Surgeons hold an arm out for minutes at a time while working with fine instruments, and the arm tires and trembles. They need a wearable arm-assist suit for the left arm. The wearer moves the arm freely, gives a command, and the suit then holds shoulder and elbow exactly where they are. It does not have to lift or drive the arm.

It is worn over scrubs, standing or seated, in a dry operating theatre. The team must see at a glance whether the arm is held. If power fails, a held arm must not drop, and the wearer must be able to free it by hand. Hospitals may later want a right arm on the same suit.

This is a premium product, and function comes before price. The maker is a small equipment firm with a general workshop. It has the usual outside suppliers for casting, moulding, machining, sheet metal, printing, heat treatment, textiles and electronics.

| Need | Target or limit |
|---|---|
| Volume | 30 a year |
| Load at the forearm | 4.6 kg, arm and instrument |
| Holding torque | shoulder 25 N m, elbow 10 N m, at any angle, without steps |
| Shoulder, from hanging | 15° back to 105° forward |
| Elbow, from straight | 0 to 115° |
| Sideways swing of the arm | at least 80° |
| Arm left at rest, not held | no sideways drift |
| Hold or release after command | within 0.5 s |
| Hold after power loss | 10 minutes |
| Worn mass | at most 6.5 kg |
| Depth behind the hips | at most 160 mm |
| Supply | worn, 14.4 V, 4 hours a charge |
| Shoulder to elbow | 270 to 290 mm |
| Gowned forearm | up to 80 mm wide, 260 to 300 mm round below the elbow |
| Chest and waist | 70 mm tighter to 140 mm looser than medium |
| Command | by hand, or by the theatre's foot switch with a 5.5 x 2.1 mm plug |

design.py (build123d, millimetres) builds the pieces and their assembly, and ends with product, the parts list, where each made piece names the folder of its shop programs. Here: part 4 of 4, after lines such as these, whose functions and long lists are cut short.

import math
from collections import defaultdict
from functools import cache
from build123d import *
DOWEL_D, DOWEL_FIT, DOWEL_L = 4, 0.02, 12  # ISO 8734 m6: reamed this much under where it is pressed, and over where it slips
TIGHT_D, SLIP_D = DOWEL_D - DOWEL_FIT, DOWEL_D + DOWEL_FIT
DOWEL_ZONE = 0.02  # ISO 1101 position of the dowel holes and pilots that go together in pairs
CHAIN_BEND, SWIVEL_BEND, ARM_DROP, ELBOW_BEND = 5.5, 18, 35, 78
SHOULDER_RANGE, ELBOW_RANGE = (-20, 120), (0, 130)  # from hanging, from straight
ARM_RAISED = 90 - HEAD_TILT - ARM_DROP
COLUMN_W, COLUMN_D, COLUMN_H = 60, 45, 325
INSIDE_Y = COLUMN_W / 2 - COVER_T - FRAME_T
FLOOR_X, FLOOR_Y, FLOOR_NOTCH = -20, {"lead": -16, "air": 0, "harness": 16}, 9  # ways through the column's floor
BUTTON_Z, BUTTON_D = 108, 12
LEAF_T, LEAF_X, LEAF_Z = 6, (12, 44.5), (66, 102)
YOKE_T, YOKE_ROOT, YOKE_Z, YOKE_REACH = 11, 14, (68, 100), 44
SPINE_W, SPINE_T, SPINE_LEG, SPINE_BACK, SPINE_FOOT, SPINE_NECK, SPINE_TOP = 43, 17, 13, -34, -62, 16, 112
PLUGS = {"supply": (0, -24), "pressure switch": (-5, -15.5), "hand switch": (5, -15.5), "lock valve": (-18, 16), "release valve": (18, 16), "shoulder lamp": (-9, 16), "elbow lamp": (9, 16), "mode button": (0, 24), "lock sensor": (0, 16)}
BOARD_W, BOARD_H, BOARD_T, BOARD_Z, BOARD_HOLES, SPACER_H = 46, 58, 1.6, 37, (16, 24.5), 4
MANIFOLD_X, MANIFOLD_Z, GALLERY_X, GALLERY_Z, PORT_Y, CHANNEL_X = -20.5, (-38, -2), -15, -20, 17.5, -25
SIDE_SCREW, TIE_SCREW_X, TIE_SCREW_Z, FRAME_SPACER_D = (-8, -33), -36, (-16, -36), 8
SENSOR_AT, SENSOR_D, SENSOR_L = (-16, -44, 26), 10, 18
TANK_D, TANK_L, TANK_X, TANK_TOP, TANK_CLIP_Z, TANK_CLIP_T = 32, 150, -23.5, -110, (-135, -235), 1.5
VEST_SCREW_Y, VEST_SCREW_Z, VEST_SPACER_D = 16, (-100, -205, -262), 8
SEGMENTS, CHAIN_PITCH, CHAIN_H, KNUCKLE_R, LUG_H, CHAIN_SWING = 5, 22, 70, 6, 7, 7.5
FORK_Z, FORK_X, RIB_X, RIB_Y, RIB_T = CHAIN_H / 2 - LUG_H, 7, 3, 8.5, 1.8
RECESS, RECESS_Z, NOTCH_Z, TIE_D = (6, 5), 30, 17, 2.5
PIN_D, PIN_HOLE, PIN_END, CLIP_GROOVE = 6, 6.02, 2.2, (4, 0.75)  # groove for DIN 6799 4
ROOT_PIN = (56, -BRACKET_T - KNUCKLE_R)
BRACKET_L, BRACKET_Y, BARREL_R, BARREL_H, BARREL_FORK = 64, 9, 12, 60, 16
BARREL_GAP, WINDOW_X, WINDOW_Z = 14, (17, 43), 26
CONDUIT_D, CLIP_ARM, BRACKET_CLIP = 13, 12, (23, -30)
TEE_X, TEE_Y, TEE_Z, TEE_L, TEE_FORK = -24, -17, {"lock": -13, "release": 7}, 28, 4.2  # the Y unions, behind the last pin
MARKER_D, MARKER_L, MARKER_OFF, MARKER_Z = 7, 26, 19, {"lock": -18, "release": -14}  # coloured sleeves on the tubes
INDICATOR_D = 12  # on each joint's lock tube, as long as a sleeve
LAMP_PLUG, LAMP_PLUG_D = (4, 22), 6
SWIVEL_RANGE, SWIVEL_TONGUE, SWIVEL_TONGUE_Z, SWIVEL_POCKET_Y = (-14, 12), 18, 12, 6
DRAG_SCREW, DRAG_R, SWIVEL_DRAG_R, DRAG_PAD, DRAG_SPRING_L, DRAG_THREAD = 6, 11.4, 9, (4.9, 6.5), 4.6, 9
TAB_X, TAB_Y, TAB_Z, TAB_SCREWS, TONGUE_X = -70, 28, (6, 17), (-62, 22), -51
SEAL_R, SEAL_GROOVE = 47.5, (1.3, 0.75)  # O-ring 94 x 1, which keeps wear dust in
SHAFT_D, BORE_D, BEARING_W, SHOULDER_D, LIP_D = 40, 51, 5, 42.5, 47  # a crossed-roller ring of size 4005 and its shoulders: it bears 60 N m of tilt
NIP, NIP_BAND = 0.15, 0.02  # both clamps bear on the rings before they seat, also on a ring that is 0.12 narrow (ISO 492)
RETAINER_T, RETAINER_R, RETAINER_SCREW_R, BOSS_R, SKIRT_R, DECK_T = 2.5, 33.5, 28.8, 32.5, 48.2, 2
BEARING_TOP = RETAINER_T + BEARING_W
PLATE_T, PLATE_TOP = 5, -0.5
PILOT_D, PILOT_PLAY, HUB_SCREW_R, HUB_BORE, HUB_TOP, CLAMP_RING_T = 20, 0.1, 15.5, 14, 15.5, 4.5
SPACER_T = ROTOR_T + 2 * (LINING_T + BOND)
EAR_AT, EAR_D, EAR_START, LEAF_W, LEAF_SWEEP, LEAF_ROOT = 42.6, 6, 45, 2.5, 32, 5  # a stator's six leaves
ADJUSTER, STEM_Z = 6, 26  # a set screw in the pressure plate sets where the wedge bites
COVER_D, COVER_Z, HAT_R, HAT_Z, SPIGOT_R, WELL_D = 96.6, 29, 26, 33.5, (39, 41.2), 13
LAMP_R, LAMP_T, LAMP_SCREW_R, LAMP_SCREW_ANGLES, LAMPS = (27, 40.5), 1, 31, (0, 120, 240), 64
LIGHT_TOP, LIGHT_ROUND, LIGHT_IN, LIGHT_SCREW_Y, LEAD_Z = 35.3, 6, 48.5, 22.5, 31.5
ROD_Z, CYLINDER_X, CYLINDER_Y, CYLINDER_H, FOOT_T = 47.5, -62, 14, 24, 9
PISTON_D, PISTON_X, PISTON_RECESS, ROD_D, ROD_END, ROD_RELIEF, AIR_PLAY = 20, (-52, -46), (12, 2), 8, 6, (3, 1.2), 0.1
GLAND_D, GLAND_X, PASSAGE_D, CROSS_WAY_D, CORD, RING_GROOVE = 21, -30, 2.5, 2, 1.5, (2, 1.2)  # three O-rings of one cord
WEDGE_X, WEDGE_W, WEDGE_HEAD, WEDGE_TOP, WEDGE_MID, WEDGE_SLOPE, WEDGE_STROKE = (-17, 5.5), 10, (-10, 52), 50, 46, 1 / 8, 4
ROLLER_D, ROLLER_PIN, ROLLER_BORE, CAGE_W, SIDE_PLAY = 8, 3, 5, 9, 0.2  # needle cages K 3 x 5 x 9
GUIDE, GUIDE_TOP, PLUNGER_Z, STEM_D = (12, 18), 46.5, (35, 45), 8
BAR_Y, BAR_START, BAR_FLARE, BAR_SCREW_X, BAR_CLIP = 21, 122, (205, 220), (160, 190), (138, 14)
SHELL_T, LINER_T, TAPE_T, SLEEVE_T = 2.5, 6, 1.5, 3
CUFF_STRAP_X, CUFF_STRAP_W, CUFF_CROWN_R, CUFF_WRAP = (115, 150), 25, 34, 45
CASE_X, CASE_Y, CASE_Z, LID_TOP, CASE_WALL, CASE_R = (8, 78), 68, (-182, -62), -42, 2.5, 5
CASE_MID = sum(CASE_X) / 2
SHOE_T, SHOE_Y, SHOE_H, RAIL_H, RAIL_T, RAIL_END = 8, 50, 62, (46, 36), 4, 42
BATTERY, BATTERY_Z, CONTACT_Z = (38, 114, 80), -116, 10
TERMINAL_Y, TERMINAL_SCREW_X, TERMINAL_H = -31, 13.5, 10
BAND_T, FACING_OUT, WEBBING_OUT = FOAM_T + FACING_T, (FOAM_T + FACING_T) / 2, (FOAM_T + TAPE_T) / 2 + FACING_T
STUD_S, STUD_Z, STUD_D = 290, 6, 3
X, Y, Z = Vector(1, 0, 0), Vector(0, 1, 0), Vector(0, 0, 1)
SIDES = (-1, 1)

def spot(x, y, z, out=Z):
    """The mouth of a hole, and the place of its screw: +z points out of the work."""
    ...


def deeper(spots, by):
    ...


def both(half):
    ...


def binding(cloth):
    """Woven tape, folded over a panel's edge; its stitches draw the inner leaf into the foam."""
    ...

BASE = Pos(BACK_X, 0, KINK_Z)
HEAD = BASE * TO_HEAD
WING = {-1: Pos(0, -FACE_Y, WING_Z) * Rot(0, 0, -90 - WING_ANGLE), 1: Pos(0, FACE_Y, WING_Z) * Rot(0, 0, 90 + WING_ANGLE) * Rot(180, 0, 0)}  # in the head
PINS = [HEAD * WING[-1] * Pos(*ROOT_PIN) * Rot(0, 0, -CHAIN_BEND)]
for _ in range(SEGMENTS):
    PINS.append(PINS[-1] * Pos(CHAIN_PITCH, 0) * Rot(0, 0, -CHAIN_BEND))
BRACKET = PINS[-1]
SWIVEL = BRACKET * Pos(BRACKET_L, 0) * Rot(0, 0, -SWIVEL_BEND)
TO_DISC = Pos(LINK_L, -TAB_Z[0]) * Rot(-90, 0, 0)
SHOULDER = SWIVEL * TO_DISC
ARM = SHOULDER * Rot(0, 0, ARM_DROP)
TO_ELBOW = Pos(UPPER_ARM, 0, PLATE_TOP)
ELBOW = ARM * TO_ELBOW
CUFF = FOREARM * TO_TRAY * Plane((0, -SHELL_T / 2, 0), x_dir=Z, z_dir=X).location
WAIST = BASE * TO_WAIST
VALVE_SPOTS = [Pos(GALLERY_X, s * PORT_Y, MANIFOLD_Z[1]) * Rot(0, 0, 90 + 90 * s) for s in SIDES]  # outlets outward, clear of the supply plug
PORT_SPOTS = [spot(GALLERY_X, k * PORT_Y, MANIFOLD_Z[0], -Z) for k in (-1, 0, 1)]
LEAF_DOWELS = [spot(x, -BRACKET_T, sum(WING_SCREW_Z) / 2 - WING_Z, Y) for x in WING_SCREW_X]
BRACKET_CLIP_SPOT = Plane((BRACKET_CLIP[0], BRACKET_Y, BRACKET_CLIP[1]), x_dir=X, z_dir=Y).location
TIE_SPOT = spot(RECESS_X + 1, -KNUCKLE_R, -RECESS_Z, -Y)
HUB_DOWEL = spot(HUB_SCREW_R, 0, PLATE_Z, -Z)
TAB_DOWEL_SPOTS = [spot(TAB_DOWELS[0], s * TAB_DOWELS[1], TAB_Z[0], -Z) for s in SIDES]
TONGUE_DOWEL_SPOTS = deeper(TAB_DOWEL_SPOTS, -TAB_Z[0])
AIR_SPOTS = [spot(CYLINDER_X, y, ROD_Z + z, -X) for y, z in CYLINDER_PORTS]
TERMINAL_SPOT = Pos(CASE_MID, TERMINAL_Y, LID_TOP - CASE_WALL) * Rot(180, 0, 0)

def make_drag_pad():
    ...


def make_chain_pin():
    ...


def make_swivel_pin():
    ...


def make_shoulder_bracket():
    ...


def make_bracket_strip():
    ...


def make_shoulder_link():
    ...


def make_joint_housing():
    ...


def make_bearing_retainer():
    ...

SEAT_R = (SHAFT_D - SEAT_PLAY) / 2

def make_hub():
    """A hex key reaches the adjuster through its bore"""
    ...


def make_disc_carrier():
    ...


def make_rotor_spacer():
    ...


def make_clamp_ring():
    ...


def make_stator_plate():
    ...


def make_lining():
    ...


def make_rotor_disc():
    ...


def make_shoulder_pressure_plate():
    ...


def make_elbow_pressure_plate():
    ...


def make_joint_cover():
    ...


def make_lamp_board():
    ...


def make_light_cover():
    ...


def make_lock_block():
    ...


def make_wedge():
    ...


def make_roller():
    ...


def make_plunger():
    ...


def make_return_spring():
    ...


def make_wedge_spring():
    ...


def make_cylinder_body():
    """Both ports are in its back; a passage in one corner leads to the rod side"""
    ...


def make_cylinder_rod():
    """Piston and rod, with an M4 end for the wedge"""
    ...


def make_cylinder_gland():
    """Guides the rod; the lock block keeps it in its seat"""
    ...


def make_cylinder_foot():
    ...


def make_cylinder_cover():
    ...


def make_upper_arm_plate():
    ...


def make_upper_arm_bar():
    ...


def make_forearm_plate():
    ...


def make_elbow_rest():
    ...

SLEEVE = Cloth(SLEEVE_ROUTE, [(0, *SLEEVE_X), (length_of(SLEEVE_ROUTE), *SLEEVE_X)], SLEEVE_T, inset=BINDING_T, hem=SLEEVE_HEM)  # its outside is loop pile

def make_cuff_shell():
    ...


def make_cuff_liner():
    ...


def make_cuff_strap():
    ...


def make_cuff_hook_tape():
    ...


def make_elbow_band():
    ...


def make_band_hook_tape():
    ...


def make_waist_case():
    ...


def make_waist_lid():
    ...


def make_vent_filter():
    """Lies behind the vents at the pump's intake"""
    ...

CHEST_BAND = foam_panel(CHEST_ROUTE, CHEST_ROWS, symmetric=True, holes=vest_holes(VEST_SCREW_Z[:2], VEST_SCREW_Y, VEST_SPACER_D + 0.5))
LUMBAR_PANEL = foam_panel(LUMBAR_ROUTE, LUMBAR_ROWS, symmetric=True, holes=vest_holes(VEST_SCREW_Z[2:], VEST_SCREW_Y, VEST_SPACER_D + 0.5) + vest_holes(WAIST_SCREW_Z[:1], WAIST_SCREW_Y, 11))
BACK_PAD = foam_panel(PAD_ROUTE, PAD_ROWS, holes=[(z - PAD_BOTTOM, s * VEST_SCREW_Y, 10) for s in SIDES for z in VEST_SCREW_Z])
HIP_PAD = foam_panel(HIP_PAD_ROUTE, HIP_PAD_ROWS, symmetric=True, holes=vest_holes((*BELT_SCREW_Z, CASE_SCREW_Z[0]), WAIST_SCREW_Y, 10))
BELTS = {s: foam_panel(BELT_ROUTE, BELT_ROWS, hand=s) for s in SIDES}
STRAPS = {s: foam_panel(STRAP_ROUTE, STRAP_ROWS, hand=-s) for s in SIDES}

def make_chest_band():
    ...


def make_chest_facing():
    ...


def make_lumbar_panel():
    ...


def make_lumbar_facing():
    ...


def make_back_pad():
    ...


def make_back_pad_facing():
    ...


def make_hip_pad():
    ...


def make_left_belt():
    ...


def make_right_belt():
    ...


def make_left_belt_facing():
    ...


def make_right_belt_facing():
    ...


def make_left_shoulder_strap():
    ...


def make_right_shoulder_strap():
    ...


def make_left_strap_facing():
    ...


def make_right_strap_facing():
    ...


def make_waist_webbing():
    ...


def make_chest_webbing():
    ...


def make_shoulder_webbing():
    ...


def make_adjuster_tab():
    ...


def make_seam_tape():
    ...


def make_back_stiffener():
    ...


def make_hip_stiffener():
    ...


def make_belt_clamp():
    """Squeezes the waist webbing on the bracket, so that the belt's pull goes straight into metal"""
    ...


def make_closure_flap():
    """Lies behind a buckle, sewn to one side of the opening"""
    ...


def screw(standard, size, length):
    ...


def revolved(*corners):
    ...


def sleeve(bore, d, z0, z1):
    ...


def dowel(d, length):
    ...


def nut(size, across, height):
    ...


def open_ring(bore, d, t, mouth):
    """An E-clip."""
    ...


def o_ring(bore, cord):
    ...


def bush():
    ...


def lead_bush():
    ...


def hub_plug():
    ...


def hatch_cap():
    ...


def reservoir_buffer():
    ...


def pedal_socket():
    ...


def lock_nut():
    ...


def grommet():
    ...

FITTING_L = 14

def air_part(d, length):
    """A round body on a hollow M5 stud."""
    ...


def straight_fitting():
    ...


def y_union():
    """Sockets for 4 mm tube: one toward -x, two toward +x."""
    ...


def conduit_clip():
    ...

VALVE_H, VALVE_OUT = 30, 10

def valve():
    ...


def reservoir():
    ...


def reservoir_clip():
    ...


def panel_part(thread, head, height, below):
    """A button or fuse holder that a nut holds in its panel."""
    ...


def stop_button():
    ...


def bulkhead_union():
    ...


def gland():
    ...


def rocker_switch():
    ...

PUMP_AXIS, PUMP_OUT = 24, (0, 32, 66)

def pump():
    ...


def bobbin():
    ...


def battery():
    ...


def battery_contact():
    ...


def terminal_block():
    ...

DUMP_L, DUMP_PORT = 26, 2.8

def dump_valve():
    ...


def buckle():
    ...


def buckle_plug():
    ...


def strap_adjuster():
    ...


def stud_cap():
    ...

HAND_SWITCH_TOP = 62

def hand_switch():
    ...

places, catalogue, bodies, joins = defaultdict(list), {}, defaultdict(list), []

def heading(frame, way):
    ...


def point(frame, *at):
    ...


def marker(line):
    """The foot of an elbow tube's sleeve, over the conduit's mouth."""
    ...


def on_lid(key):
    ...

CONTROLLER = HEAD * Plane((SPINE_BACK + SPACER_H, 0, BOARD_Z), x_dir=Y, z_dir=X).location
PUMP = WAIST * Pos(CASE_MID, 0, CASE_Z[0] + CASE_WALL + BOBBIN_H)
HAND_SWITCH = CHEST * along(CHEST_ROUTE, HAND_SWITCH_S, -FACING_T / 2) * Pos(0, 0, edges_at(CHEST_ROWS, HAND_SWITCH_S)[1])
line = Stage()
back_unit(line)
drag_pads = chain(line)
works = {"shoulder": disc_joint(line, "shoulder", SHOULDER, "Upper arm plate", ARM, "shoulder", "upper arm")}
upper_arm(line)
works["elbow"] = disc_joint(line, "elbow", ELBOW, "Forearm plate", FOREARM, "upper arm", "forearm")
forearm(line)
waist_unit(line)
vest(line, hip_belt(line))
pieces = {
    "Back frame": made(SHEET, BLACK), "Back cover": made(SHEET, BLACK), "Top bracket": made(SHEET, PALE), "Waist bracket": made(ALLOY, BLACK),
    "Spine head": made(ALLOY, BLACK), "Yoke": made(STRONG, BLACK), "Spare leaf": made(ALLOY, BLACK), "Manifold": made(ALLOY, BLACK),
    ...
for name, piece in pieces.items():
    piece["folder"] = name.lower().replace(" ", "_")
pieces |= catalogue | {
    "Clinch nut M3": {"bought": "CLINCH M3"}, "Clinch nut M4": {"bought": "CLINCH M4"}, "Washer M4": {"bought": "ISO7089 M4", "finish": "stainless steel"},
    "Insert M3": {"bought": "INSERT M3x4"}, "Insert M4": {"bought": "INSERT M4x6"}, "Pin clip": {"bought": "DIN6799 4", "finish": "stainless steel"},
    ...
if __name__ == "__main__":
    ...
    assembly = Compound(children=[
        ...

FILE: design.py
        *[at * make_shoulder_bracket() for at in places["Shoulder bracket"]],  # Shoulder bracket
        *[at * make_bracket_strip() for at in places["Bracket strip"]],  # Bracket strip
        *[at * make_shoulder_link() for at in places["Shoulder link"]],  # Shoulder link
        *[at * make_chain_pin() for at in places["Chain pin"]],  # Chain pin
        *[at * make_swivel_pin() for at in places["Swivel pin"]],  # Swivel pin
        *[at * make_drag_pad() for at in places["Drag pad"]],  # Drag pad
        *[at * make_joint_housing() for at in places["Joint housing"]],  # Joint housing
        *[at * make_hub() for at in places["Hub"]],  # Hub
        *[at * make_disc_carrier() for at in places["Disc carrier"]],  # Disc carrier
        *[at * make_joint_cover() for at in places["Joint cover"]],  # Joint cover
        *[at * make_bearing_retainer() for at in places["Bearing retainer"]],  # Bearing retainer
        *[at * make_rotor_spacer() for at in places["Rotor spacer"]],  # Rotor spacer
        *[at * make_clamp_ring() for at in places["Clamp ring"]],  # Clamp ring
        *[at * make_cylinder_body() for at in places["Cylinder body"]],  # Cylinder body
        *[at * make_cylinder_rod() for at in places["Cylinder rod"]],  # Cylinder rod
        *[at * make_cylinder_gland() for at in places["Cylinder gland"]],  # Cylinder gland
        *[at * make_wedge_spring() for at in places["Wedge spring"]],  # Wedge spring
        *[at * make_shoulder_pressure_plate() for at in places["Shoulder pressure plate"]],  # Shoulder pressure plate
        *[at * make_elbow_pressure_plate() for at in places["Elbow pressure plate"]],  # Elbow pressure plate
        *[at * make_stator_plate() for at in places["Stator plate"]],  # Stator plate
        *[at * make_rotor_disc() for at in places["Rotor disc"]],  # Rotor disc
        *[at * make_lining() for at in places["Lining"]],  # Lining
        *[at * make_lock_block() for at in places["Lock block"]],  # Lock block
        *[at * make_wedge() for at in places["Wedge"]],  # Wedge
        *[at * make_roller() for at in places["Roller"]],  # Roller
        *[at * make_plunger() for at in places["Plunger"]],  # Plunger
        *[at * make_return_spring() for at in places["Return spring"]],  # Return spring
        *[at * make_lamp_board() for at in places["Lamp board"]],  # Lamp board
        *[at * make_light_cover() for at in places["Light cover"]],  # Light cover
        *[at * make_cylinder_foot() for at in places["Cylinder foot"]],  # Cylinder foot
        *[at * make_cylinder_cover() for at in places["Cylinder cover"]],  # Cylinder cover
        *[at * make_upper_arm_plate() for at in places["Upper arm plate"]],  # Upper arm plate
        *[at * make_upper_arm_bar() for at in places["Upper arm bar"]],  # Upper arm bar
        *[at * make_forearm_plate() for at in places["Forearm plate"]],  # Forearm plate
        *[at * make_elbow_rest() for at in places["Elbow rest"]],  # Elbow rest
        *[at * make_cuff_shell() for at in places["Cuff shell"]],  # Cuff shell
        *[at * make_cuff_liner() for at in places["Cuff liner"]],  # Cuff liner
        *[at * make_cuff_strap() for at in places["Cuff strap"]],  # Cuff strap
        *[at * make_elbow_band() for at in places["Elbow band"]],  # Elbow band
        *[at * make_cuff_hook_tape() for at in places["Cuff hook tape"]],  # Cuff hook tape
        *[at * make_band_hook_tape() for at in places["Band hook tape"]],  # Band hook tape
        *[at * make_waist_case() for at in places["Waist case"]],  # Waist case
        *[at * make_waist_lid() for at in places["Waist lid"]],  # Waist lid
        *[at * make_vent_filter() for at in places["Vent filter"]],  # Vent filter
        *[at * make_back_stiffener() for at in places["Back stiffener"]],  # Back stiffener
        *[at * make_hip_stiffener() for at in places["Hip stiffener"]],  # Hip stiffener
        *[at * make_belt_clamp() for at in places["Belt clamp"]],  # Belt clamp
        *[at * make_chest_band() for at in places["Chest band"]],  # Chest band
        *[at * make_lumbar_panel() for at in places["Lumbar panel"]],  # Lumbar panel
        *[at * make_back_pad() for at in places["Back pad"]],  # Back pad
        *[at * make_hip_pad() for at in places["Hip pad"]],  # Hip pad
        *[at * make_left_belt() for at in places["Left belt"]],  # Left belt
        *[at * make_right_belt() for at in places["Right belt"]],  # Right belt
        *[at * make_left_shoulder_strap() for at in places["Left shoulder strap"]],  # Left shoulder strap
        *[at * make_right_shoulder_strap() for at in places["Right shoulder strap"]],  # Right shoulder strap
        *[at * make_chest_facing() for at in places["Chest facing"]],  # Chest facing
        *[at * make_lumbar_facing() for at in places["Lumbar facing"]],  # Lumbar facing
        *[at * make_back_pad_facing() for at in places["Back pad facing"]],  # Back pad facing
        *[at * make_left_belt_facing() for at in places["Left belt facing"]],  # Left belt facing
        *[at * make_right_belt_facing() for at in places["Right belt facing"]],  # Right belt facing
        *[at * make_left_strap_facing() for at in places["Left strap facing"]],  # Left strap facing
        *[at * make_right_strap_facing() for at in places["Right strap facing"]],  # Right strap facing
        *[at * make_waist_webbing() for at in places["Waist webbing"]],  # Waist webbing
        *[at * make_shoulder_webbing() for at in places["Shoulder webbing"]],  # Shoulder webbing
        *[at * make_closure_flap() for at in places["Closure flap"]],  # Closure flap

        *[at * make_chest_webbing() for at in places["Chest webbing"]],  # Chest webbing
        *[at * make_adjuster_tab() for at in places["Adjuster tab"]],  # Adjuster tab
        *[at * make_seam_tape() for at in places["Seam tape"]],  # Seam tape
        *[at * binding(CHEST_BAND) for at in places["Chest binding"]],  # Chest binding
        *[at * binding(LUMBAR_PANEL) for at in places["Lumbar binding"]],  # Lumbar binding
        *[at * binding(BACK_PAD) for at in places["Back pad binding"]],  # Back pad binding
        *[at * binding(HIP_PAD) for at in places["Hip pad binding"]],  # Hip pad binding
        *[at * binding(BELTS[-1]) for at in places["Left belt binding"]],  # Left belt binding
        *[at * binding(BELTS[1]) for at in places["Right belt binding"]],  # Right belt binding
        *[at * binding(STRAPS[-1]) for at in places["Left strap binding"]],  # Left strap binding
        *[at * binding(STRAPS[1]) for at in places["Right strap binding"]],  # Right strap binding
        *[at * binding(SLEEVE) for at in places["Elbow band binding"]],  # Elbow band binding
        *[at * screw("ISO7380", 5, 12) for at in places["Button screw M5x12"]],  # Button screw M5x12
        *[at * screw("ISO7380", 4, 8) for at in places["Button screw M4x8"]],  # Button screw M4x8
        *[at * screw("ISO7380", 2.5, 4) for at in places["Button screw M2.5x4"]],  # Button screw M2.5x4
        *[at * screw("ISO4026", 5, 5) for at in places["Plug screw M5x5"]],  # Plug screw M5x5
        *[at * screw("ISO7380", 3, 10) for at in places["Button screw M3x10"]],  # Button screw M3x10
        *[at * screw("ISO7380", 3, 5) for at in places["Button screw M3x5"]],  # Button screw M3x5
        *[at * screw("ISO10642", 4, 12) for at in places["Countersunk screw M4x12"]],  # Countersunk screw M4x12
        *[at * screw("ISO7380", 4, 14) for at in places["Button screw M4x14"]],  # Button screw M4x14
        *[at * screw("ISO7380", 3, 6) for at in places["Button screw M3x6"]],  # Button screw M3x6
        *[at * screw("ISO10642", 3, 14) for at in places["Countersunk screw M3x14"]],  # Countersunk screw M3x14
        *[at * screw("ISO10642", 3, 8) for at in places["Countersunk screw M3x8"]],  # Countersunk screw M3x8
        *[at * screw("ISO7380", 3, 8) for at in places["Button screw M3x8"]],  # Button screw M3x8
        *[at * screw("ISO7045", 2, 4) for at in places["Pan screw M2x4"]],  # Pan screw M2x4
        *[at * screw("ISO4762", 3, 55) for at in places["Cap screw M3x55"]],  # Cap screw M3x55
        *[at * screw("ISO4762", 4, 16) for at in places["Cap screw M4x16"]],  # Cap screw M4x16
        *[at * screw("ISO10642", 4, 25) for at in places["Countersunk screw M4x25"]],  # Countersunk screw M4x25
        *[at * screw("ISO7380", 4, 10) for at in places["Button screw M4x10"]],  # Button screw M4x10
        *[at * screw("ISO4762", 3, 6) for at in places["Cap screw M3x6"]],  # Cap screw M3x6
        *[at * screw("ISO7380", 4, 12) for at in places["Button screw M4x12"]],  # Button screw M4x12
        *[at * screw("ISO10642", 5, 25) for at in places["Countersunk screw M5x25"]],  # Countersunk screw M5x25
        *[at * screw("ISO10642", 4, 20) for at in places["Countersunk screw M4x20"]],  # Countersunk screw M4x20
        *[at * screw("ISO4762", 3, 12) for at in places["Cap screw M3x12"]],  # Cap screw M3x12
        *[at * screw("ISO4762", 3, 8) for at in places["Cap screw M3x8"]],  # Cap screw M3x8
        *[at * screw("ISO4026", ADJUSTER, 8) for at in places["Adjuster screw"]],  # Adjuster screw
        *[at * screw("ISO4026", DRAG_SCREW, 6) for at in places["Drag screw"]],  # Drag screw
        *[at * lock_nut() for at in places["Lock nut M3"]],  # Lock nut M3
        *[at * revolved((1.5, -0.9), (2.1, -0.9), (2.1, 0), (3.15, 0), (3.15, 1.5), (1.5, 1.5)) for at in places["Clinch nut M3"]],  # Clinch nut M3
        *[at * revolved((2, -0.9), (2.7, -0.9), (2.7, 0), (3.95, 0), (3.95, 2), (2, 2)) for at in places["Clinch nut M4"]],  # Clinch nut M4
        *[at * sleeve(4.3, 9, 0, 0.8) for at in places["Washer M4"]],  # Washer M4
        *[at * sleeve(3, 4, -4, 0) for at in places["Insert M3"]],  # Insert M3
        *[at * sleeve(4, 5, -6, 0) for at in places["Insert M4"]],  # Insert M4
        *[at * open_ring(CLIP_GROOVE[0], 9, 0.7, 3.3) for at in places["Pin clip"]],  # Pin clip
        *[at * dowel(DOWEL_D, DOWEL_L) for at in places["Dowel"]],  # Dowel
        *[at * dowel(DOWEL_D, 16) for at in places["Stop dowel"]],  # Stop dowel
        *[at * dowel(DOWEL_D, 8) for at in places["Hub dowel"]],  # Hub dowel
        *[at * dowel(ROLLER_PIN, 32) for at in places["Block dowel"]],  # Block dowel
        *[at * dowel(ROLLER_PIN, 16) for at in places["Plunger dowel"]],  # Plunger dowel
        *[at * sleeve(SHAFT_D, 44.5, 0, BEARING_W) for at in places["Bearing inner ring"]],  # Bearing inner ring
        *[at * sleeve(44.9, BORE_D, 0, BEARING_W) for at in places["Bearing outer ring"]],  # Bearing outer ring
        *[at * sleeve(ROLLER_PIN, ROLLER_BORE, *both(CAGE_W / 2)) for at in places["Needle cage"]],  # Needle cage
        *[at * o_ring(2 * SEAL_R - 1, 1) for at in places["Cover seal"]],  # Cover seal
        *[at * o_ring(PISTON_D - 2 * CORD, CORD) for at in places["Piston seal"]],  # Piston seal
        *[at * o_ring(GLAND_D - 2 * CORD, CORD) for at in places["Gland seal"]],  # Gland seal
        *[at * o_ring(ROD_D, CORD) for at in places["Rod seal"]],  # Rod seal
        *[at * gland() for at in places["Cable gland"]],  # Cable gland
        *[at * rocker_switch() for at in places["Power switch"]],  # Power switch
        *[at * bush() for at in places["Flanged bush"]],  # Flanged bush
        *[at * sleeve(3.2, 6, 0, SPACER_H) for at in places["Board spacer"]],  # Board spacer
        *[at * sleeve(4.2, VEST_SPACER_D, 0, BAND_T) for at in places["Vest spacer"]],  # Vest spacer
        *[at * sleeve(3.2, EAR_D, 0, SPACER_T) for at in places["Stator spacer"]],  # Stator spacer
        *[at * sleeve(4.3, FRAME_SPACER_D, 0, INSIDE_Y - SPINE_W / 2) for at in places["Frame spacer"]],  # Frame spacer
        *[at * sleeve(2.4, 4.75, 0, DRAG_SPRING_L) for at in places["Drag spring"]],  # Drag spring
        *[at * hatch_cap() for at in places["Hatch cap"]],  # Hatch cap
        *[at * hub_plug() for at in places["Hub plug"]],  # Hub plug
        *[at * reservoir_buffer() for at in places["Reservoir buffer"]],  # Reservoir buffer
        *[at * lead_bush() for at in places["Lead bush"]],  # Lead bush
        *[at * sleeve(3.5, 10, 0, 5) for at in places["Lead stop"]],  # Lead stop
        *[at * bobbin() for at in places["Pump mount"]],  # Pump mount
        *[at * grommet() for at in places["Grommet"]],  # Grommet
        *[at * straight_fitting() for at in places["Straight fitting"]],  # Straight fitting
        *[at * y_union() for at in places["White tee"]],  # White tee
        *[at * y_union() for at in places["Blue tee"]],  # Blue tee
        *[at * sleeve(4, MARKER_D, 0, MARKER_L) for at in places["White sleeve"]],  # White sleeve
        *[at * sleeve(4, MARKER_D, 0, MARKER_L) for at in places["Blue sleeve"]],  # Blue sleeve
        *[at * sleeve(4, INDICATOR_D, 0, MARKER_L) for at in places["Air indicator"]],  # Air indicator
        *[at * sleeve(2.5, LAMP_PLUG_D, 0, LAMP_PLUG[1] - LAMP_PLUG[0]) for at in places["Lamp plug"]],  # Lamp plug
        *[at * sleeve(4, SENSOR_D, 0, SENSOR_L) for at in places["Lock sensor"]],  # Lock sensor
        *[at * dump_valve() for at in places["Dump valve"]],  # Dump valve
        *[at * pedal_socket() for at in places["Pedal socket"]],  # Pedal socket
        *[at * conduit_clip() for at in places["Conduit clip"]],  # Conduit clip
        *[at * valve() for at in places["Lock valve"]],  # Lock valve
        *[at * valve() for at in places["Release valve"]],  # Release valve
        *[at * air_part(16, 30) for at in places["Pressure switch"]],  # Pressure switch
        *[at * air_part(10, 22) for at in places["Relief valve"]],  # Relief valve
        *[at * reservoir() for at in places["Reservoir"]],  # Reservoir
        *[at * reservoir_clip() for at in places["Reservoir clip"]],  # Reservoir clip
        *[at * panel_part(BUTTON_D, 18, 3, 18) for at in places["Mode button"]],  # Mode button
        *[at * stop_button() for at in places["Stop button"]],  # Stop button
        *[at * panel_part(12, 15, 9, 30) for at in places["Fuse holder"]],  # Fuse holder
        *[at * bulkhead_union() for at in places["Bulkhead union"]],  # Bulkhead union
        *[at * nut(12, 14, 3) for at in places["Panel nut M12"]],  # Panel nut M12
        *[at * nut(16, 19, 3) for at in places["Panel nut M16"]],  # Panel nut M16
        *[at * nut(8, 10, 3) for at in places["Panel nut M8"]],  # Panel nut M8
        *[at * nut(12, 17, 4.5) for at in places["Gland nut"]],  # Gland nut
        *[at * pump() for at in places["Pump"]],  # Pump
        *[at * battery() for at in places["Battery"]],  # Battery
        *[at * battery_contact() for at in places["Battery contact"]],  # Battery contact
        *[at * terminal_block() for at in places["Terminal block"]],  # Terminal block
        *[at * buckle() for at in places["Buckle"]],  # Buckle
        *[at * buckle_plug() for at in places["Buckle plug"]],  # Buckle plug
        *[at * strap_adjuster() for at in places["Strap adjuster"]],  # Strap adjuster
        *[at * stud_cap() for at in places["Stud cap"]],  # Stud cap
        *[at * sleeve(STUD_D, 8, -TAPE_T - 1, -TAPE_T) for at in places["Stud back"]],  # Stud back
        *[at * hand_switch() for at in places["Hand switch"]],  # Hand switch
    ])

    # ------------------------------------------------------------ how it moves
    def hinge(name, on, moves, frame, swing, **more):
        return {"name": name, "type": "hinge", "on": on, "moves": moves, "at": point(frame, 0, 0, 0), "axis": heading(frame, -Z), "range": list(swing), **more}

    links = ["frame", *(f"segment {k}" for k in range(1, SEGMENTS + 1)), "bracket"]
    blocks = ["Chain root-1", *(f"Chain segment-{k}" for k in range(1, SEGMENTS + 1)), "Shoulder bracket-1"]
    pin_range = (-CHAIN_SWING - CHAIN_BEND, CHAIN_SWING - CHAIN_BEND)
    joints = [hinge(f"chain {k + 1}", links[k], links[k + 1], PINS[k], pin_range, holds_by=[drag_pads[k], blocks[k]]) for k in range(len(PINS))]
    stops = [{"joint": f"chain {k + 1}", "at": end, "between": blocks[k:k + 2]} for k in range(len(PINS)) for end in pin_range]
    joints.append(hinge("swivel", "bracket", "shoulder", SWIVEL, SWIVEL_RANGE, holds_by=[drag_pads[-1], "Shoulder link-1"], after={"chain 1": pin_range[0], "chain 2": pin_range[0]}))
    stops += [{"joint": "swivel", "at": end, "between": ["Shoulder bracket-1", "Shoulder link-1"]} for end in SWIVEL_RANGE]
    drives, followers, springs = [], [], []
    lift = WEDGE_STROKE * WEDGE_SLOPE
    # Each joint moves once its lock is open; the hanging arm clears the vest once the chain is swung out
    for name, at, fixed, moving, swing, clear in (("shoulder", SHOULDER, "shoulder", "upper arm", [a - ARM_RAISED for a in SHOULDER_RANGE], {"chain 1": pin_range[0], "chain 2": pin_range[0]}),
                                                  ("elbow", ELBOW, "upper arm", "forearm", [a - ELBOW_BEND for a in ELBOW_RANGE], {})):
        w = works[name]
        # The lock's travel ends where the wedge bites on a new pack, with stroke to spare for wear
        joints += [hinge(name, fixed, moving, at, swing, holds_by=[w["rotor"], w["lining"]], after={f"{name} lock": -WEDGE_STROKE, **clear}),
                   {"name": f"{name} lock", "type": "slide", "on": fixed, "moves": f"{name} wedge", "at": point(at, 0, 0, ROD_Z), "axis": heading(at, X), "range": [-WEDGE_STROKE, 0]},
                   {"name": f"{name} clamp", "type": "slide", "on": fixed, "moves": f"{name} plunger", "at": point(at, 0, 0, COVER_Z), "axis": heading(at, Z), "range": [0, lift]}]
        stops += [{"joint": name, "at": end, "between": [w["stop"], w["plate"]]} for end in swing]
        stops.append({"joint": f"{name} lock", "at": -WEDGE_STROKE, "between": [w["cylinder"], w["rod"]]})
        drives.append({"joint": f"{name} lock", "by": [w["cylinder"], w["rod"]], "rated": 150, "peak": 180, "speed": 50})  # 20 mm bore at 0.5 and 0.6 MPa, less its seals
        followers.append({"joint": f"{name} clamp", "between": [w["roller"], w["wedge"]], "toward": 1})
        springs.append({"copy": w["spring"], "from": [fixed, point(at, 0, 0, COVER_Z)], "to": [f"{name} plunger", point(at, 0, 0, PLUNGER_Z[0])]})
        springs.append({"copy": w["wedge spring"], "from": [fixed, point(at, GLAND_X, 0, ROD_Z)], "to": [f"{name} wedge", point(at, PISTON_X[1], 0, ROD_Z)]})

    # ------------------------------------------------------------ tubes and wires
    # Battery rail, 14.4 V 2 A: battery, 2.5 A slow fuse, power switch, terminal block, six-core harness to the controller's "supply" plug. It feeds the two lamp boards
    #     (2 x 80 mA, switched by Q4, plugs "shoulder lamp" and "elbow lamp") and the regulator.
    # Drive rail, 14.4 V 1.5 A: from the controller through the stop button, which so cuts pump and valves: both brakes close, or stay closed, as on any loss of power.
    #     Pump 1.4 A (Q1, through the harness); lock valve and release valve 35 mA each (Q2 and Q3, plugs of their names).
    # Logic rail, 5 V 20 mA, from the controller's regulator: pressure switch, lock sensor, hand switch and lit mode button, each on the plug of its name. The pedal socket, for a theatre's
    #     foot switch, lies in parallel with the hand switch, through the harness. One divider reads the battery and one the drive rail: after a stop the outputs stay off until a new command.
    #     The rings light only while the lock sensor finds pressure; a sounder warns of a low battery, low air and a failed lock. The processor's program is no part of this design
    # Air, 0.5 MPa: pump, dump valve, reservoir, manifold, two valves. With both coils off, the blue-sleeved line drives both wedges in; with both on, the white-sleeved one draws them out.
    #     The dump valve empties it all by hand, and the wedge springs then free the arm without power. It never shuts the pump off from the relief valve.
    # A lead of several cores is drawn as one, to its plug or to the side of the terminal block
    def via(body, frame, at, way=None):
        return [body, point(frame, *at), way and heading(frame, Vector(way).normalized())]

    def cable(d, finish, *stops):
        """Where no way is given, it runs from the stop before toward the next."""
        chord = lambda k: Vector(stops[min(k + 1, len(stops) - 1)][1]) - Vector(stops[max(k - 1, 0)][1])
        return {"d": d, "finish": finish, "through": [[body, at, way or heading(Pos(), chord(k).normalized())] for k, (body, at, way) in enumerate(stops)]}

    def back(stops):
        return [[body, at, way and [-v for v in way]] for body, at, way in stops[::-1]]

    in_column, in_head, in_waist = (lambda at, way=None, f=f: via("frame", f, at, way) for f in (BASE, HEAD, WAIST))
    in_bracket = lambda at, way=None: via("bracket", BRACKET, at, way)
    RISING, FALLING, ONWARD = (0, 0, 1), (0, 0, -1), (1, 0, 0)

    def plug(name, aside=0, way=FALLING):
        return via("frame", CONTROLLER, (PLUGS[name][0] + aside, PLUGS[name][1], BOARD_T + 6), way)

    def lid(key, z, way, aside=0):
        return via("frame", on_lid(key), (0, aside, z), way)

    def terminal(k, row=-4):
        return via("frame", WAIST * TERMINAL_SPOT, (5 * k - 12.5, row, TERMINAL_H), FALLING)

    def floor(key, way, up=0):
        return in_column((FLOOR_X, FLOOR_Y[key], up - COLUMN_H), way)

    def behind_chain(z, count, off=0):
        """Under the yoke and along the wearer's side of the first segments, close to their pins."""
        inside = -KNUCKLE_R - 3.5 - off
        return [via("frame", HEAD * WING[-1], (36, ROOT_PIN[1] + inside, z - 3), ONWARD), *(via(f"segment {k + 1}", PINS[k], (CHAIN_PITCH / 2, inside, z)) for k in range(count))]

    def conduit(a=0, b=0):
        """The sleeve's loop from the bracket's clip to the upper arm's; a and b place a tube in it. It bows outward, to the 325 that the raised arm needs"""
        clip_y, clip_z = BAR_CLIP[1] - CLIP_ARM, PLATE_TOP + TAB_Z[0] + CONDUIT_D / 2 + 1
        return [*(via("bracket", BRACKET * BRACKET_CLIP_SPOT, (CLIP_ARM + a, y, CONDUIT_D / 2 + 1 + b), (0, 1, 0)) for y in both(6)),
                via("shoulder", SHOULDER, (-104, 78 - a, 54 + b)), via("shoulder", SHOULDER, (-46, 89 - a, 90 + b)),
                via("upper arm", ARM, (72, 36 - a, 54 + b)), via("upper arm", ARM, (BAR_CLIP[0], clip_y - a, clip_z + b), ONWARD), via("upper arm", ARM, (166, -2 - a, 28 + b), (1, 0, 1))]

    def cylinder_port(body, at, k):
        return [via(body, at * AIR_SPOTS[k], (0, 0, z), FALLING) for z in (MARKER_OFF + MARKER_L, FITTING_L - 2)]

    def lamp_plug(body, at):
        """The plug's two ends, and the pigtail's end on the board."""
        return [via(body, at, (x, 0, LEAD_Z), ONWARD) for x in (*(CYLINDER_X - FOOT_T - end for end in LAMP_PLUG[::-1]), 1 - LAMP_R[1])]

    TUBE, LEAD, WIRE, SMOKE = 4, 2.5, 1.6, "#38383a plastic"
    cables = [cable(CONDUIT_D, "black rubber", *conduit()),
              cable(TUBE, "white plastic", via("frame", PUMP, (*PUMP_OUT[:2], PUMP_OUT[2] - 2), RISING), lid("dump", 2 - DUMP_L, RISING, DUMP_PORT)),
              cable(TUBE, "white plastic", lid("dump", 2 - DUMP_L, FALLING, -DUMP_PORT), in_waist((44, 1.5, -84), (-26, -15, 0)), lid("air", -14, RISING)),
              cable(TUBE, "black plastic", lid("air", 9, RISING), floor("air", RISING), in_column((TANK_X, 0, TANK_TOP - TANK_L - FITTING_L + 2), RISING)),
              cable(TUBE, "white plastic", in_column((TANK_X, 0, TANK_TOP + FITTING_L - 2), RISING), in_column((GALLERY_X, PORT_Y, MANIFOLD_Z[0] - FITTING_L + 2), RISING))]
    tie = [(RIB_Y, -RECESS_Z - 2), (RIB_Y, -36), (-11, -36.5), (-13.2, -28), (-10.5, -19.4), (-7.5, -24), (-6, -RECESS_Z), (RIB_Y, -RECESS_Z)]  # loose, so that the lines slide as the chain bends
    cables += [cable(1, "black plastic", *(via(f"segment {k + 1}", PINS[k], (TIE_SPOT.position.X, y, z)) for y, z in tie)) for k in range(3)]
    outlets = [via("frame", BASE * seat, (0, -10, VALVE_OUT), (0, -1, 0)) for seat in VALVE_SPOTS]
    sensor = lambda at, way=RISING: via("frame", HEAD * Pos(*SENSOR_AT), at, way)
    for name, port, start, z in (("lock", 1, [outlets[0], sensor((0, 0, 0)), sensor((0, 0, SENSOR_L))], -27),
                                 ("release", 0, [outlets[1], in_head((-14, 43, 32), RISING), in_head((-10, 24, 59), (0, -1, 0)), in_head((-10, -24, 61), (-0.1, -1, 0))], -22)):
        high, upright = TEE_Z[name], marker(name).position
        tee = lambda x, fork=0: in_bracket((TEE_X + x, TEE_Y, high + fork), ONWARD)
        # The shoulder's tubes make an S through the bracket's window, which gives them their slack for the swivel
        loop = [in_bracket((WINDOW_X[0] + 7.5, y, (high - TEE_FORK + 4) * share), (0, 1, 0)) for y, share in ((0, 1), (14 + 9 * port, 0.7))]
        arch = [in_bracket((upright.X, 4, WINDOW_Z - 2.5 - 4 * port), (0, 1, 0)), *(in_bracket(tuple(upright + Z * up), FALLING) for up in (MARKER_L, 0))]
        cables += [cable(TUBE, SMOKE, *start, *behind_chain(z, 3, 1), tee(2)),
                   cable(TUBE, SMOKE, tee(TEE_L - 2, -TEE_FORK), *loop, *cylinder_port("shoulder", SHOULDER, port)),
                   cable(TUBE, SMOKE, tee(TEE_L - 2, TEE_FORK), *arch, *conduit(3.5 - 7 * port, 1), *cylinder_port("upper arm", ELBOW, port))]
    for name, z, k, (socket, *pigtail) in (("shoulder", -31, 0, lamp_plug("shoulder", SHOULDER)), ("elbow", -34, 1, lamp_plug("upper arm", ELBOW))):
        start = [*back([plug(f"{name} lamp")]), in_head((-9 - 3 * k, -27, 52 - 4 * k), (0, -1, 0)), *behind_chain(z, SEGMENTS), in_bracket((12, -BRACKET_Y - 4, z + 9))]
        rest = ([in_bracket((30, -1, -12), (0.4, 1, 0.2)), *conduit(0, -3.5), socket] if k else
                [in_bracket((23, 0, -19), (0, 1, 0.1)), in_bracket((26, 24, -13), (0.6, 1, 0.3)), socket])
        cables += [cable(LEAD, "black rubber", *start, *rest), cable(LEAD, "black rubber", *pigtail)]
    cables += [cable(1.2, colour, sensor((k, SENSOR_D / 2, SENSOR_L - 4), (0, 1, 0.3)), plug("lock sensor", k)) for k, colour in zip(SIDES, ("red plastic", "white plastic"))]
    for name, seat in zip(("lock valve", "release valve"), VALVE_SPOTS):
        cables += [cable(1.2, colour, via("frame", BASE * seat, (0, k, VALVE_H + 4), RISING), plug(name, k)) for k, colour in zip(SIDES, ("red plastic", "white plastic"))]
    channel = lambda y, x: [in_column((x, y, MANIFOLD_Z[0] - 6), RISING), in_column((x, y, MANIFOLD_Z[1] - 6), RISING)]
    for k, colour in zip(SIDES, ("red plastic", "white plastic")):
        cables.append(cable(1.2, colour, via("frame", BASE * PORT_SPOTS[1], (0, k, 30), RISING), in_column((GALLERY_X - 7, k - 5.5, -77), (-1, -0.8, 0)), in_column((CHANNEL_X - 1, k - 10, -68), RISING),
                            *channel(k - 6, CHANNEL_X), in_column((-17, k - 6, 10), (0.3, 0, 1)), plug("pressure switch", k)))
    harness = [in_waist((CASE_MID + 2, TERMINAL_Y + 8, -51), (0, 1, -0.5)), in_waist((42, 5, -67), (-0.5, 1, 0)), lid("harness", -5, RISING), lid("harness", 22, RISING), floor("harness", RISING), *(in_column((-9, 19, z), RISING) for z in (TANK_TOP - TANK_L - 10, TANK_TOP + 5)), in_column((CHANNEL_X - 1, 9, -70))]
    hanging = [in_column((-42, -112, -130), (0.1, 0, -1)), in_waist((52, -76, -50)), in_waist((108, -74, -160), (1, 0.1, -0.2)), in_waist((124, -62, -100), RISING), in_waist((78, -20, -18), (-1, 0.3, 0.5))]
    cables += [cable(5.5, "black rubber", *harness, *channel(5, CHANNEL_X - 0.5), plug("supply", way=(0, 1, 0.2))),
               cable(2, "grey plastic", in_head((-18, 0, BUTTON_Z), (-1, 0, 0)), in_head((-27, 0, YOKE_Z[1] - 1), FALLING), in_head((-15, 0, YOKE_Z[0]), FALLING), plug("mode button")),
               cable(3.5, "black rubber", via("frame", HAND_SWITCH, (0, BAND_T / 2 + 6.5, HAND_SWITCH_TOP), RISING), via("frame", HAND_SWITCH, (-13, 1, HAND_SWITCH_TOP + 15)),
                     *(via("frame", HAND_SWITCH, (x, -BAND_T - 2, z), FALLING) for x, z in ((-26, HAND_SWITCH_TOP), (-18, 0))), *hanging, floor("lead", RISING), floor("lead", RISING, 9),
                     *(in_column((-9, -19, z), RISING) for z in (TANK_TOP - TANK_L - 10, TANK_TOP + 5)), in_column((CHANNEL_X - 1.5, -3, -80)), *channel(-1, CHANNEL_X - 0.5), in_column((-17, 3, 8)), plug("hand switch", way=(0, 1, -0.6)))]
    contact = lambda side: [in_waist((CASE_X[1], RAIL_END + 3, BATTERY_Z + side * CONTACT_Z), (-1, 0, 0)), in_waist((CASE_X[1] - 8, RAIL_END - 5 + side * 3, -94), (-0.3, -0.5, 1))]
    motor = lambda side: via("frame", PUMP, (side * 8, -44, PUMP_AXIS + 17), RISING)
    under = lambda x, y, z, way=(0, -1, 0): in_waist((x, y, z), way)
    for colour, run in (("red", [*contact(1), lid("fuse", -30, RISING, 3)]), ("red", [lid("fuse", -30, FALLING, -3), under(20, 20, -86), under(20, -30, -82), lid("power", -17, RISING, -1.5)]),
                          ("red", [lid("power", -17, FALLING, 1.5), terminal(0, 4)]), ("red", [lid("stop", -28, FALLING, 4), under(54, 10, -94), terminal(1)]), ("red", [lid("stop", -28, FALLING, -4), under(62, 10, -90), terminal(2)]),
                          ("black", [*contact(-1), terminal(4)]), ("red", [motor(1), terminal(2, 4)]), ("black", [motor(-1), terminal(3, 4)]),
                          ("white", [lid("pedal", -13, FALLING, -1.5), terminal(5)]), ("black", [lid("pedal", -13, FALLING, 1.5), terminal(4, 4)])):
        cables.append(cable(WIRE, f"{colour} plastic", *run))

    def located(*holes):
        """Bores and pilots, as (diameter, spots), whose places are held for the dowels."""
        return {"features": [{"at": point(s, 0, 0, -2), "d": d, "position": DOWEL_ZONE} for d, spots in holes for s in spots]}

    def bearing_seat(drawing, r, fit, shoulder, face):
        """Adds a ring's seat to a drawing: the face that its clamp closes on, as (radius, z), is measured from its shoulder."""
        shoulder, face, seat = ([x, 0, z] for x, z in (shoulder, face, (r, BEARING_TOP - BEARING_W / 2)))
        return {"datums": [shoulder, seat], "features": [*drawing["features"], {"at": seat, "size": fit}, {"at": face, "place": NIP_BAND}]}

    pilot = [spot(0, 0, PLATE_TOP)]
    tolerances = {"Hub": bearing_seat(located((PILOT_D, pilot), (SLIP_D, deeper([HUB_DOWEL], PLATE_T))), SEAT_R, "h6", ((SHAFT_D + SHOULDER_D) / 4, RETAINER_T), (PILOT_D / 2 + 2, BEARING_TOP - NIP)),
                  **dict.fromkeys(("Upper arm plate", "Forearm plate"), located((PILOT_D + DOWEL_FIT, pilot), (TIGHT_D, [HUB_DOWEL]))),
                  "Joint housing": bearing_seat(located((SLIP_D, TAB_DOWEL_SPOTS)), BORE_D / 2, "H7", ((BORE_D + LIP_D) / 4, BEARING_TOP), (RETAINER_SCREW_R, RETAINER_T + NIP)),
                  "Shoulder link": located((TIGHT_D, [TO_DISC * s for s in TONGUE_DOWEL_SPOTS])),
                  "Upper arm bar": located((TIGHT_D, [TO_ELBOW * s for s in TONGUE_DOWEL_SPOTS])),
                  "Chain root": located((SLIP_D, LEAF_DOWELS)),
                  "Yoke": located((TIGHT_D, deeper([WING[-1] * s for s in LEAF_DOWELS], LEAF_T)))}

    unlock, lock = ({f"{name} lock": at for name in works} for at in (-WEDGE_STROKE, 0))
    product = {
        "name": "Arm-locking suit for surgeons",
        "yearly": 30,
        "pieces": pieces,
        "bodies": dict(bodies),
        "joins": joins,
        "joints": joints,
        "stops": stops,
        "followers": followers,
        "springs": springs,
        "drives": drives,
        "tolerances": tolerances,
        "tools": [{"on": "Cuff shell-1", "at": point(CUFF, 0, 0, CUFF_STRAP_X[0]), "payload_kg": 4.6}],  # the wearer's arm and an instrument
        "cables": cables,
        "order": line.steps,
        "stands": False,
        "mounted": ["Back stiffener-1", "Hip stiffener-1"],  # it is worn: the wearer's back and hips hold it here, through vest and belt
        "show": [{"move": unlock, "seconds": 0.4},
                 {"move": {"shoulder": -30, "elbow": -50, "swivel": -12, **{f"chain {k + 1}": -3 for k in range(len(PINS))}}, "seconds": 1.3},
                 {"move": {"shoulder": 50, "elbow": 25, "swivel": 8, **{f"chain {k + 1}": 0 for k in range(len(PINS))}}, "seconds": 1.7},
                 {"move": lock, "seconds": 0.3}, {"light": True, "seconds": 0.8}, {"move": unlock, "seconds": 0.3},
                 {"move": {"shoulder": 0, "elbow": 0, "swivel": 0}, "seconds": 1.2}, {"move": lock, "seconds": 0.3}],
        "carries": [{"on": ["Cuff shell-1"], "newtons": 45}],
        "spec": {"grams": 5000,
                 "volts": 14.4,
                 "loads": [{"joint": "shoulder", "newton_metres": 25}, {"joint": "elbow", "newton_metres": 10}],
                 "work": [{"drive": f"{name} lock", "by": "fluid", "out": f"{name} clamp", "travel": lift, "newtons": 900, "rated": 150} for name in works],
                 "flows": [{"of": "air", "bar": 5, "in": point(BASE * PORT_SPOTS[2], 0, 0, -2), "out": point(BASE * seat, 0, 0, -2), "bore": 2} for seat in VALVE_SPOTS]},
    }
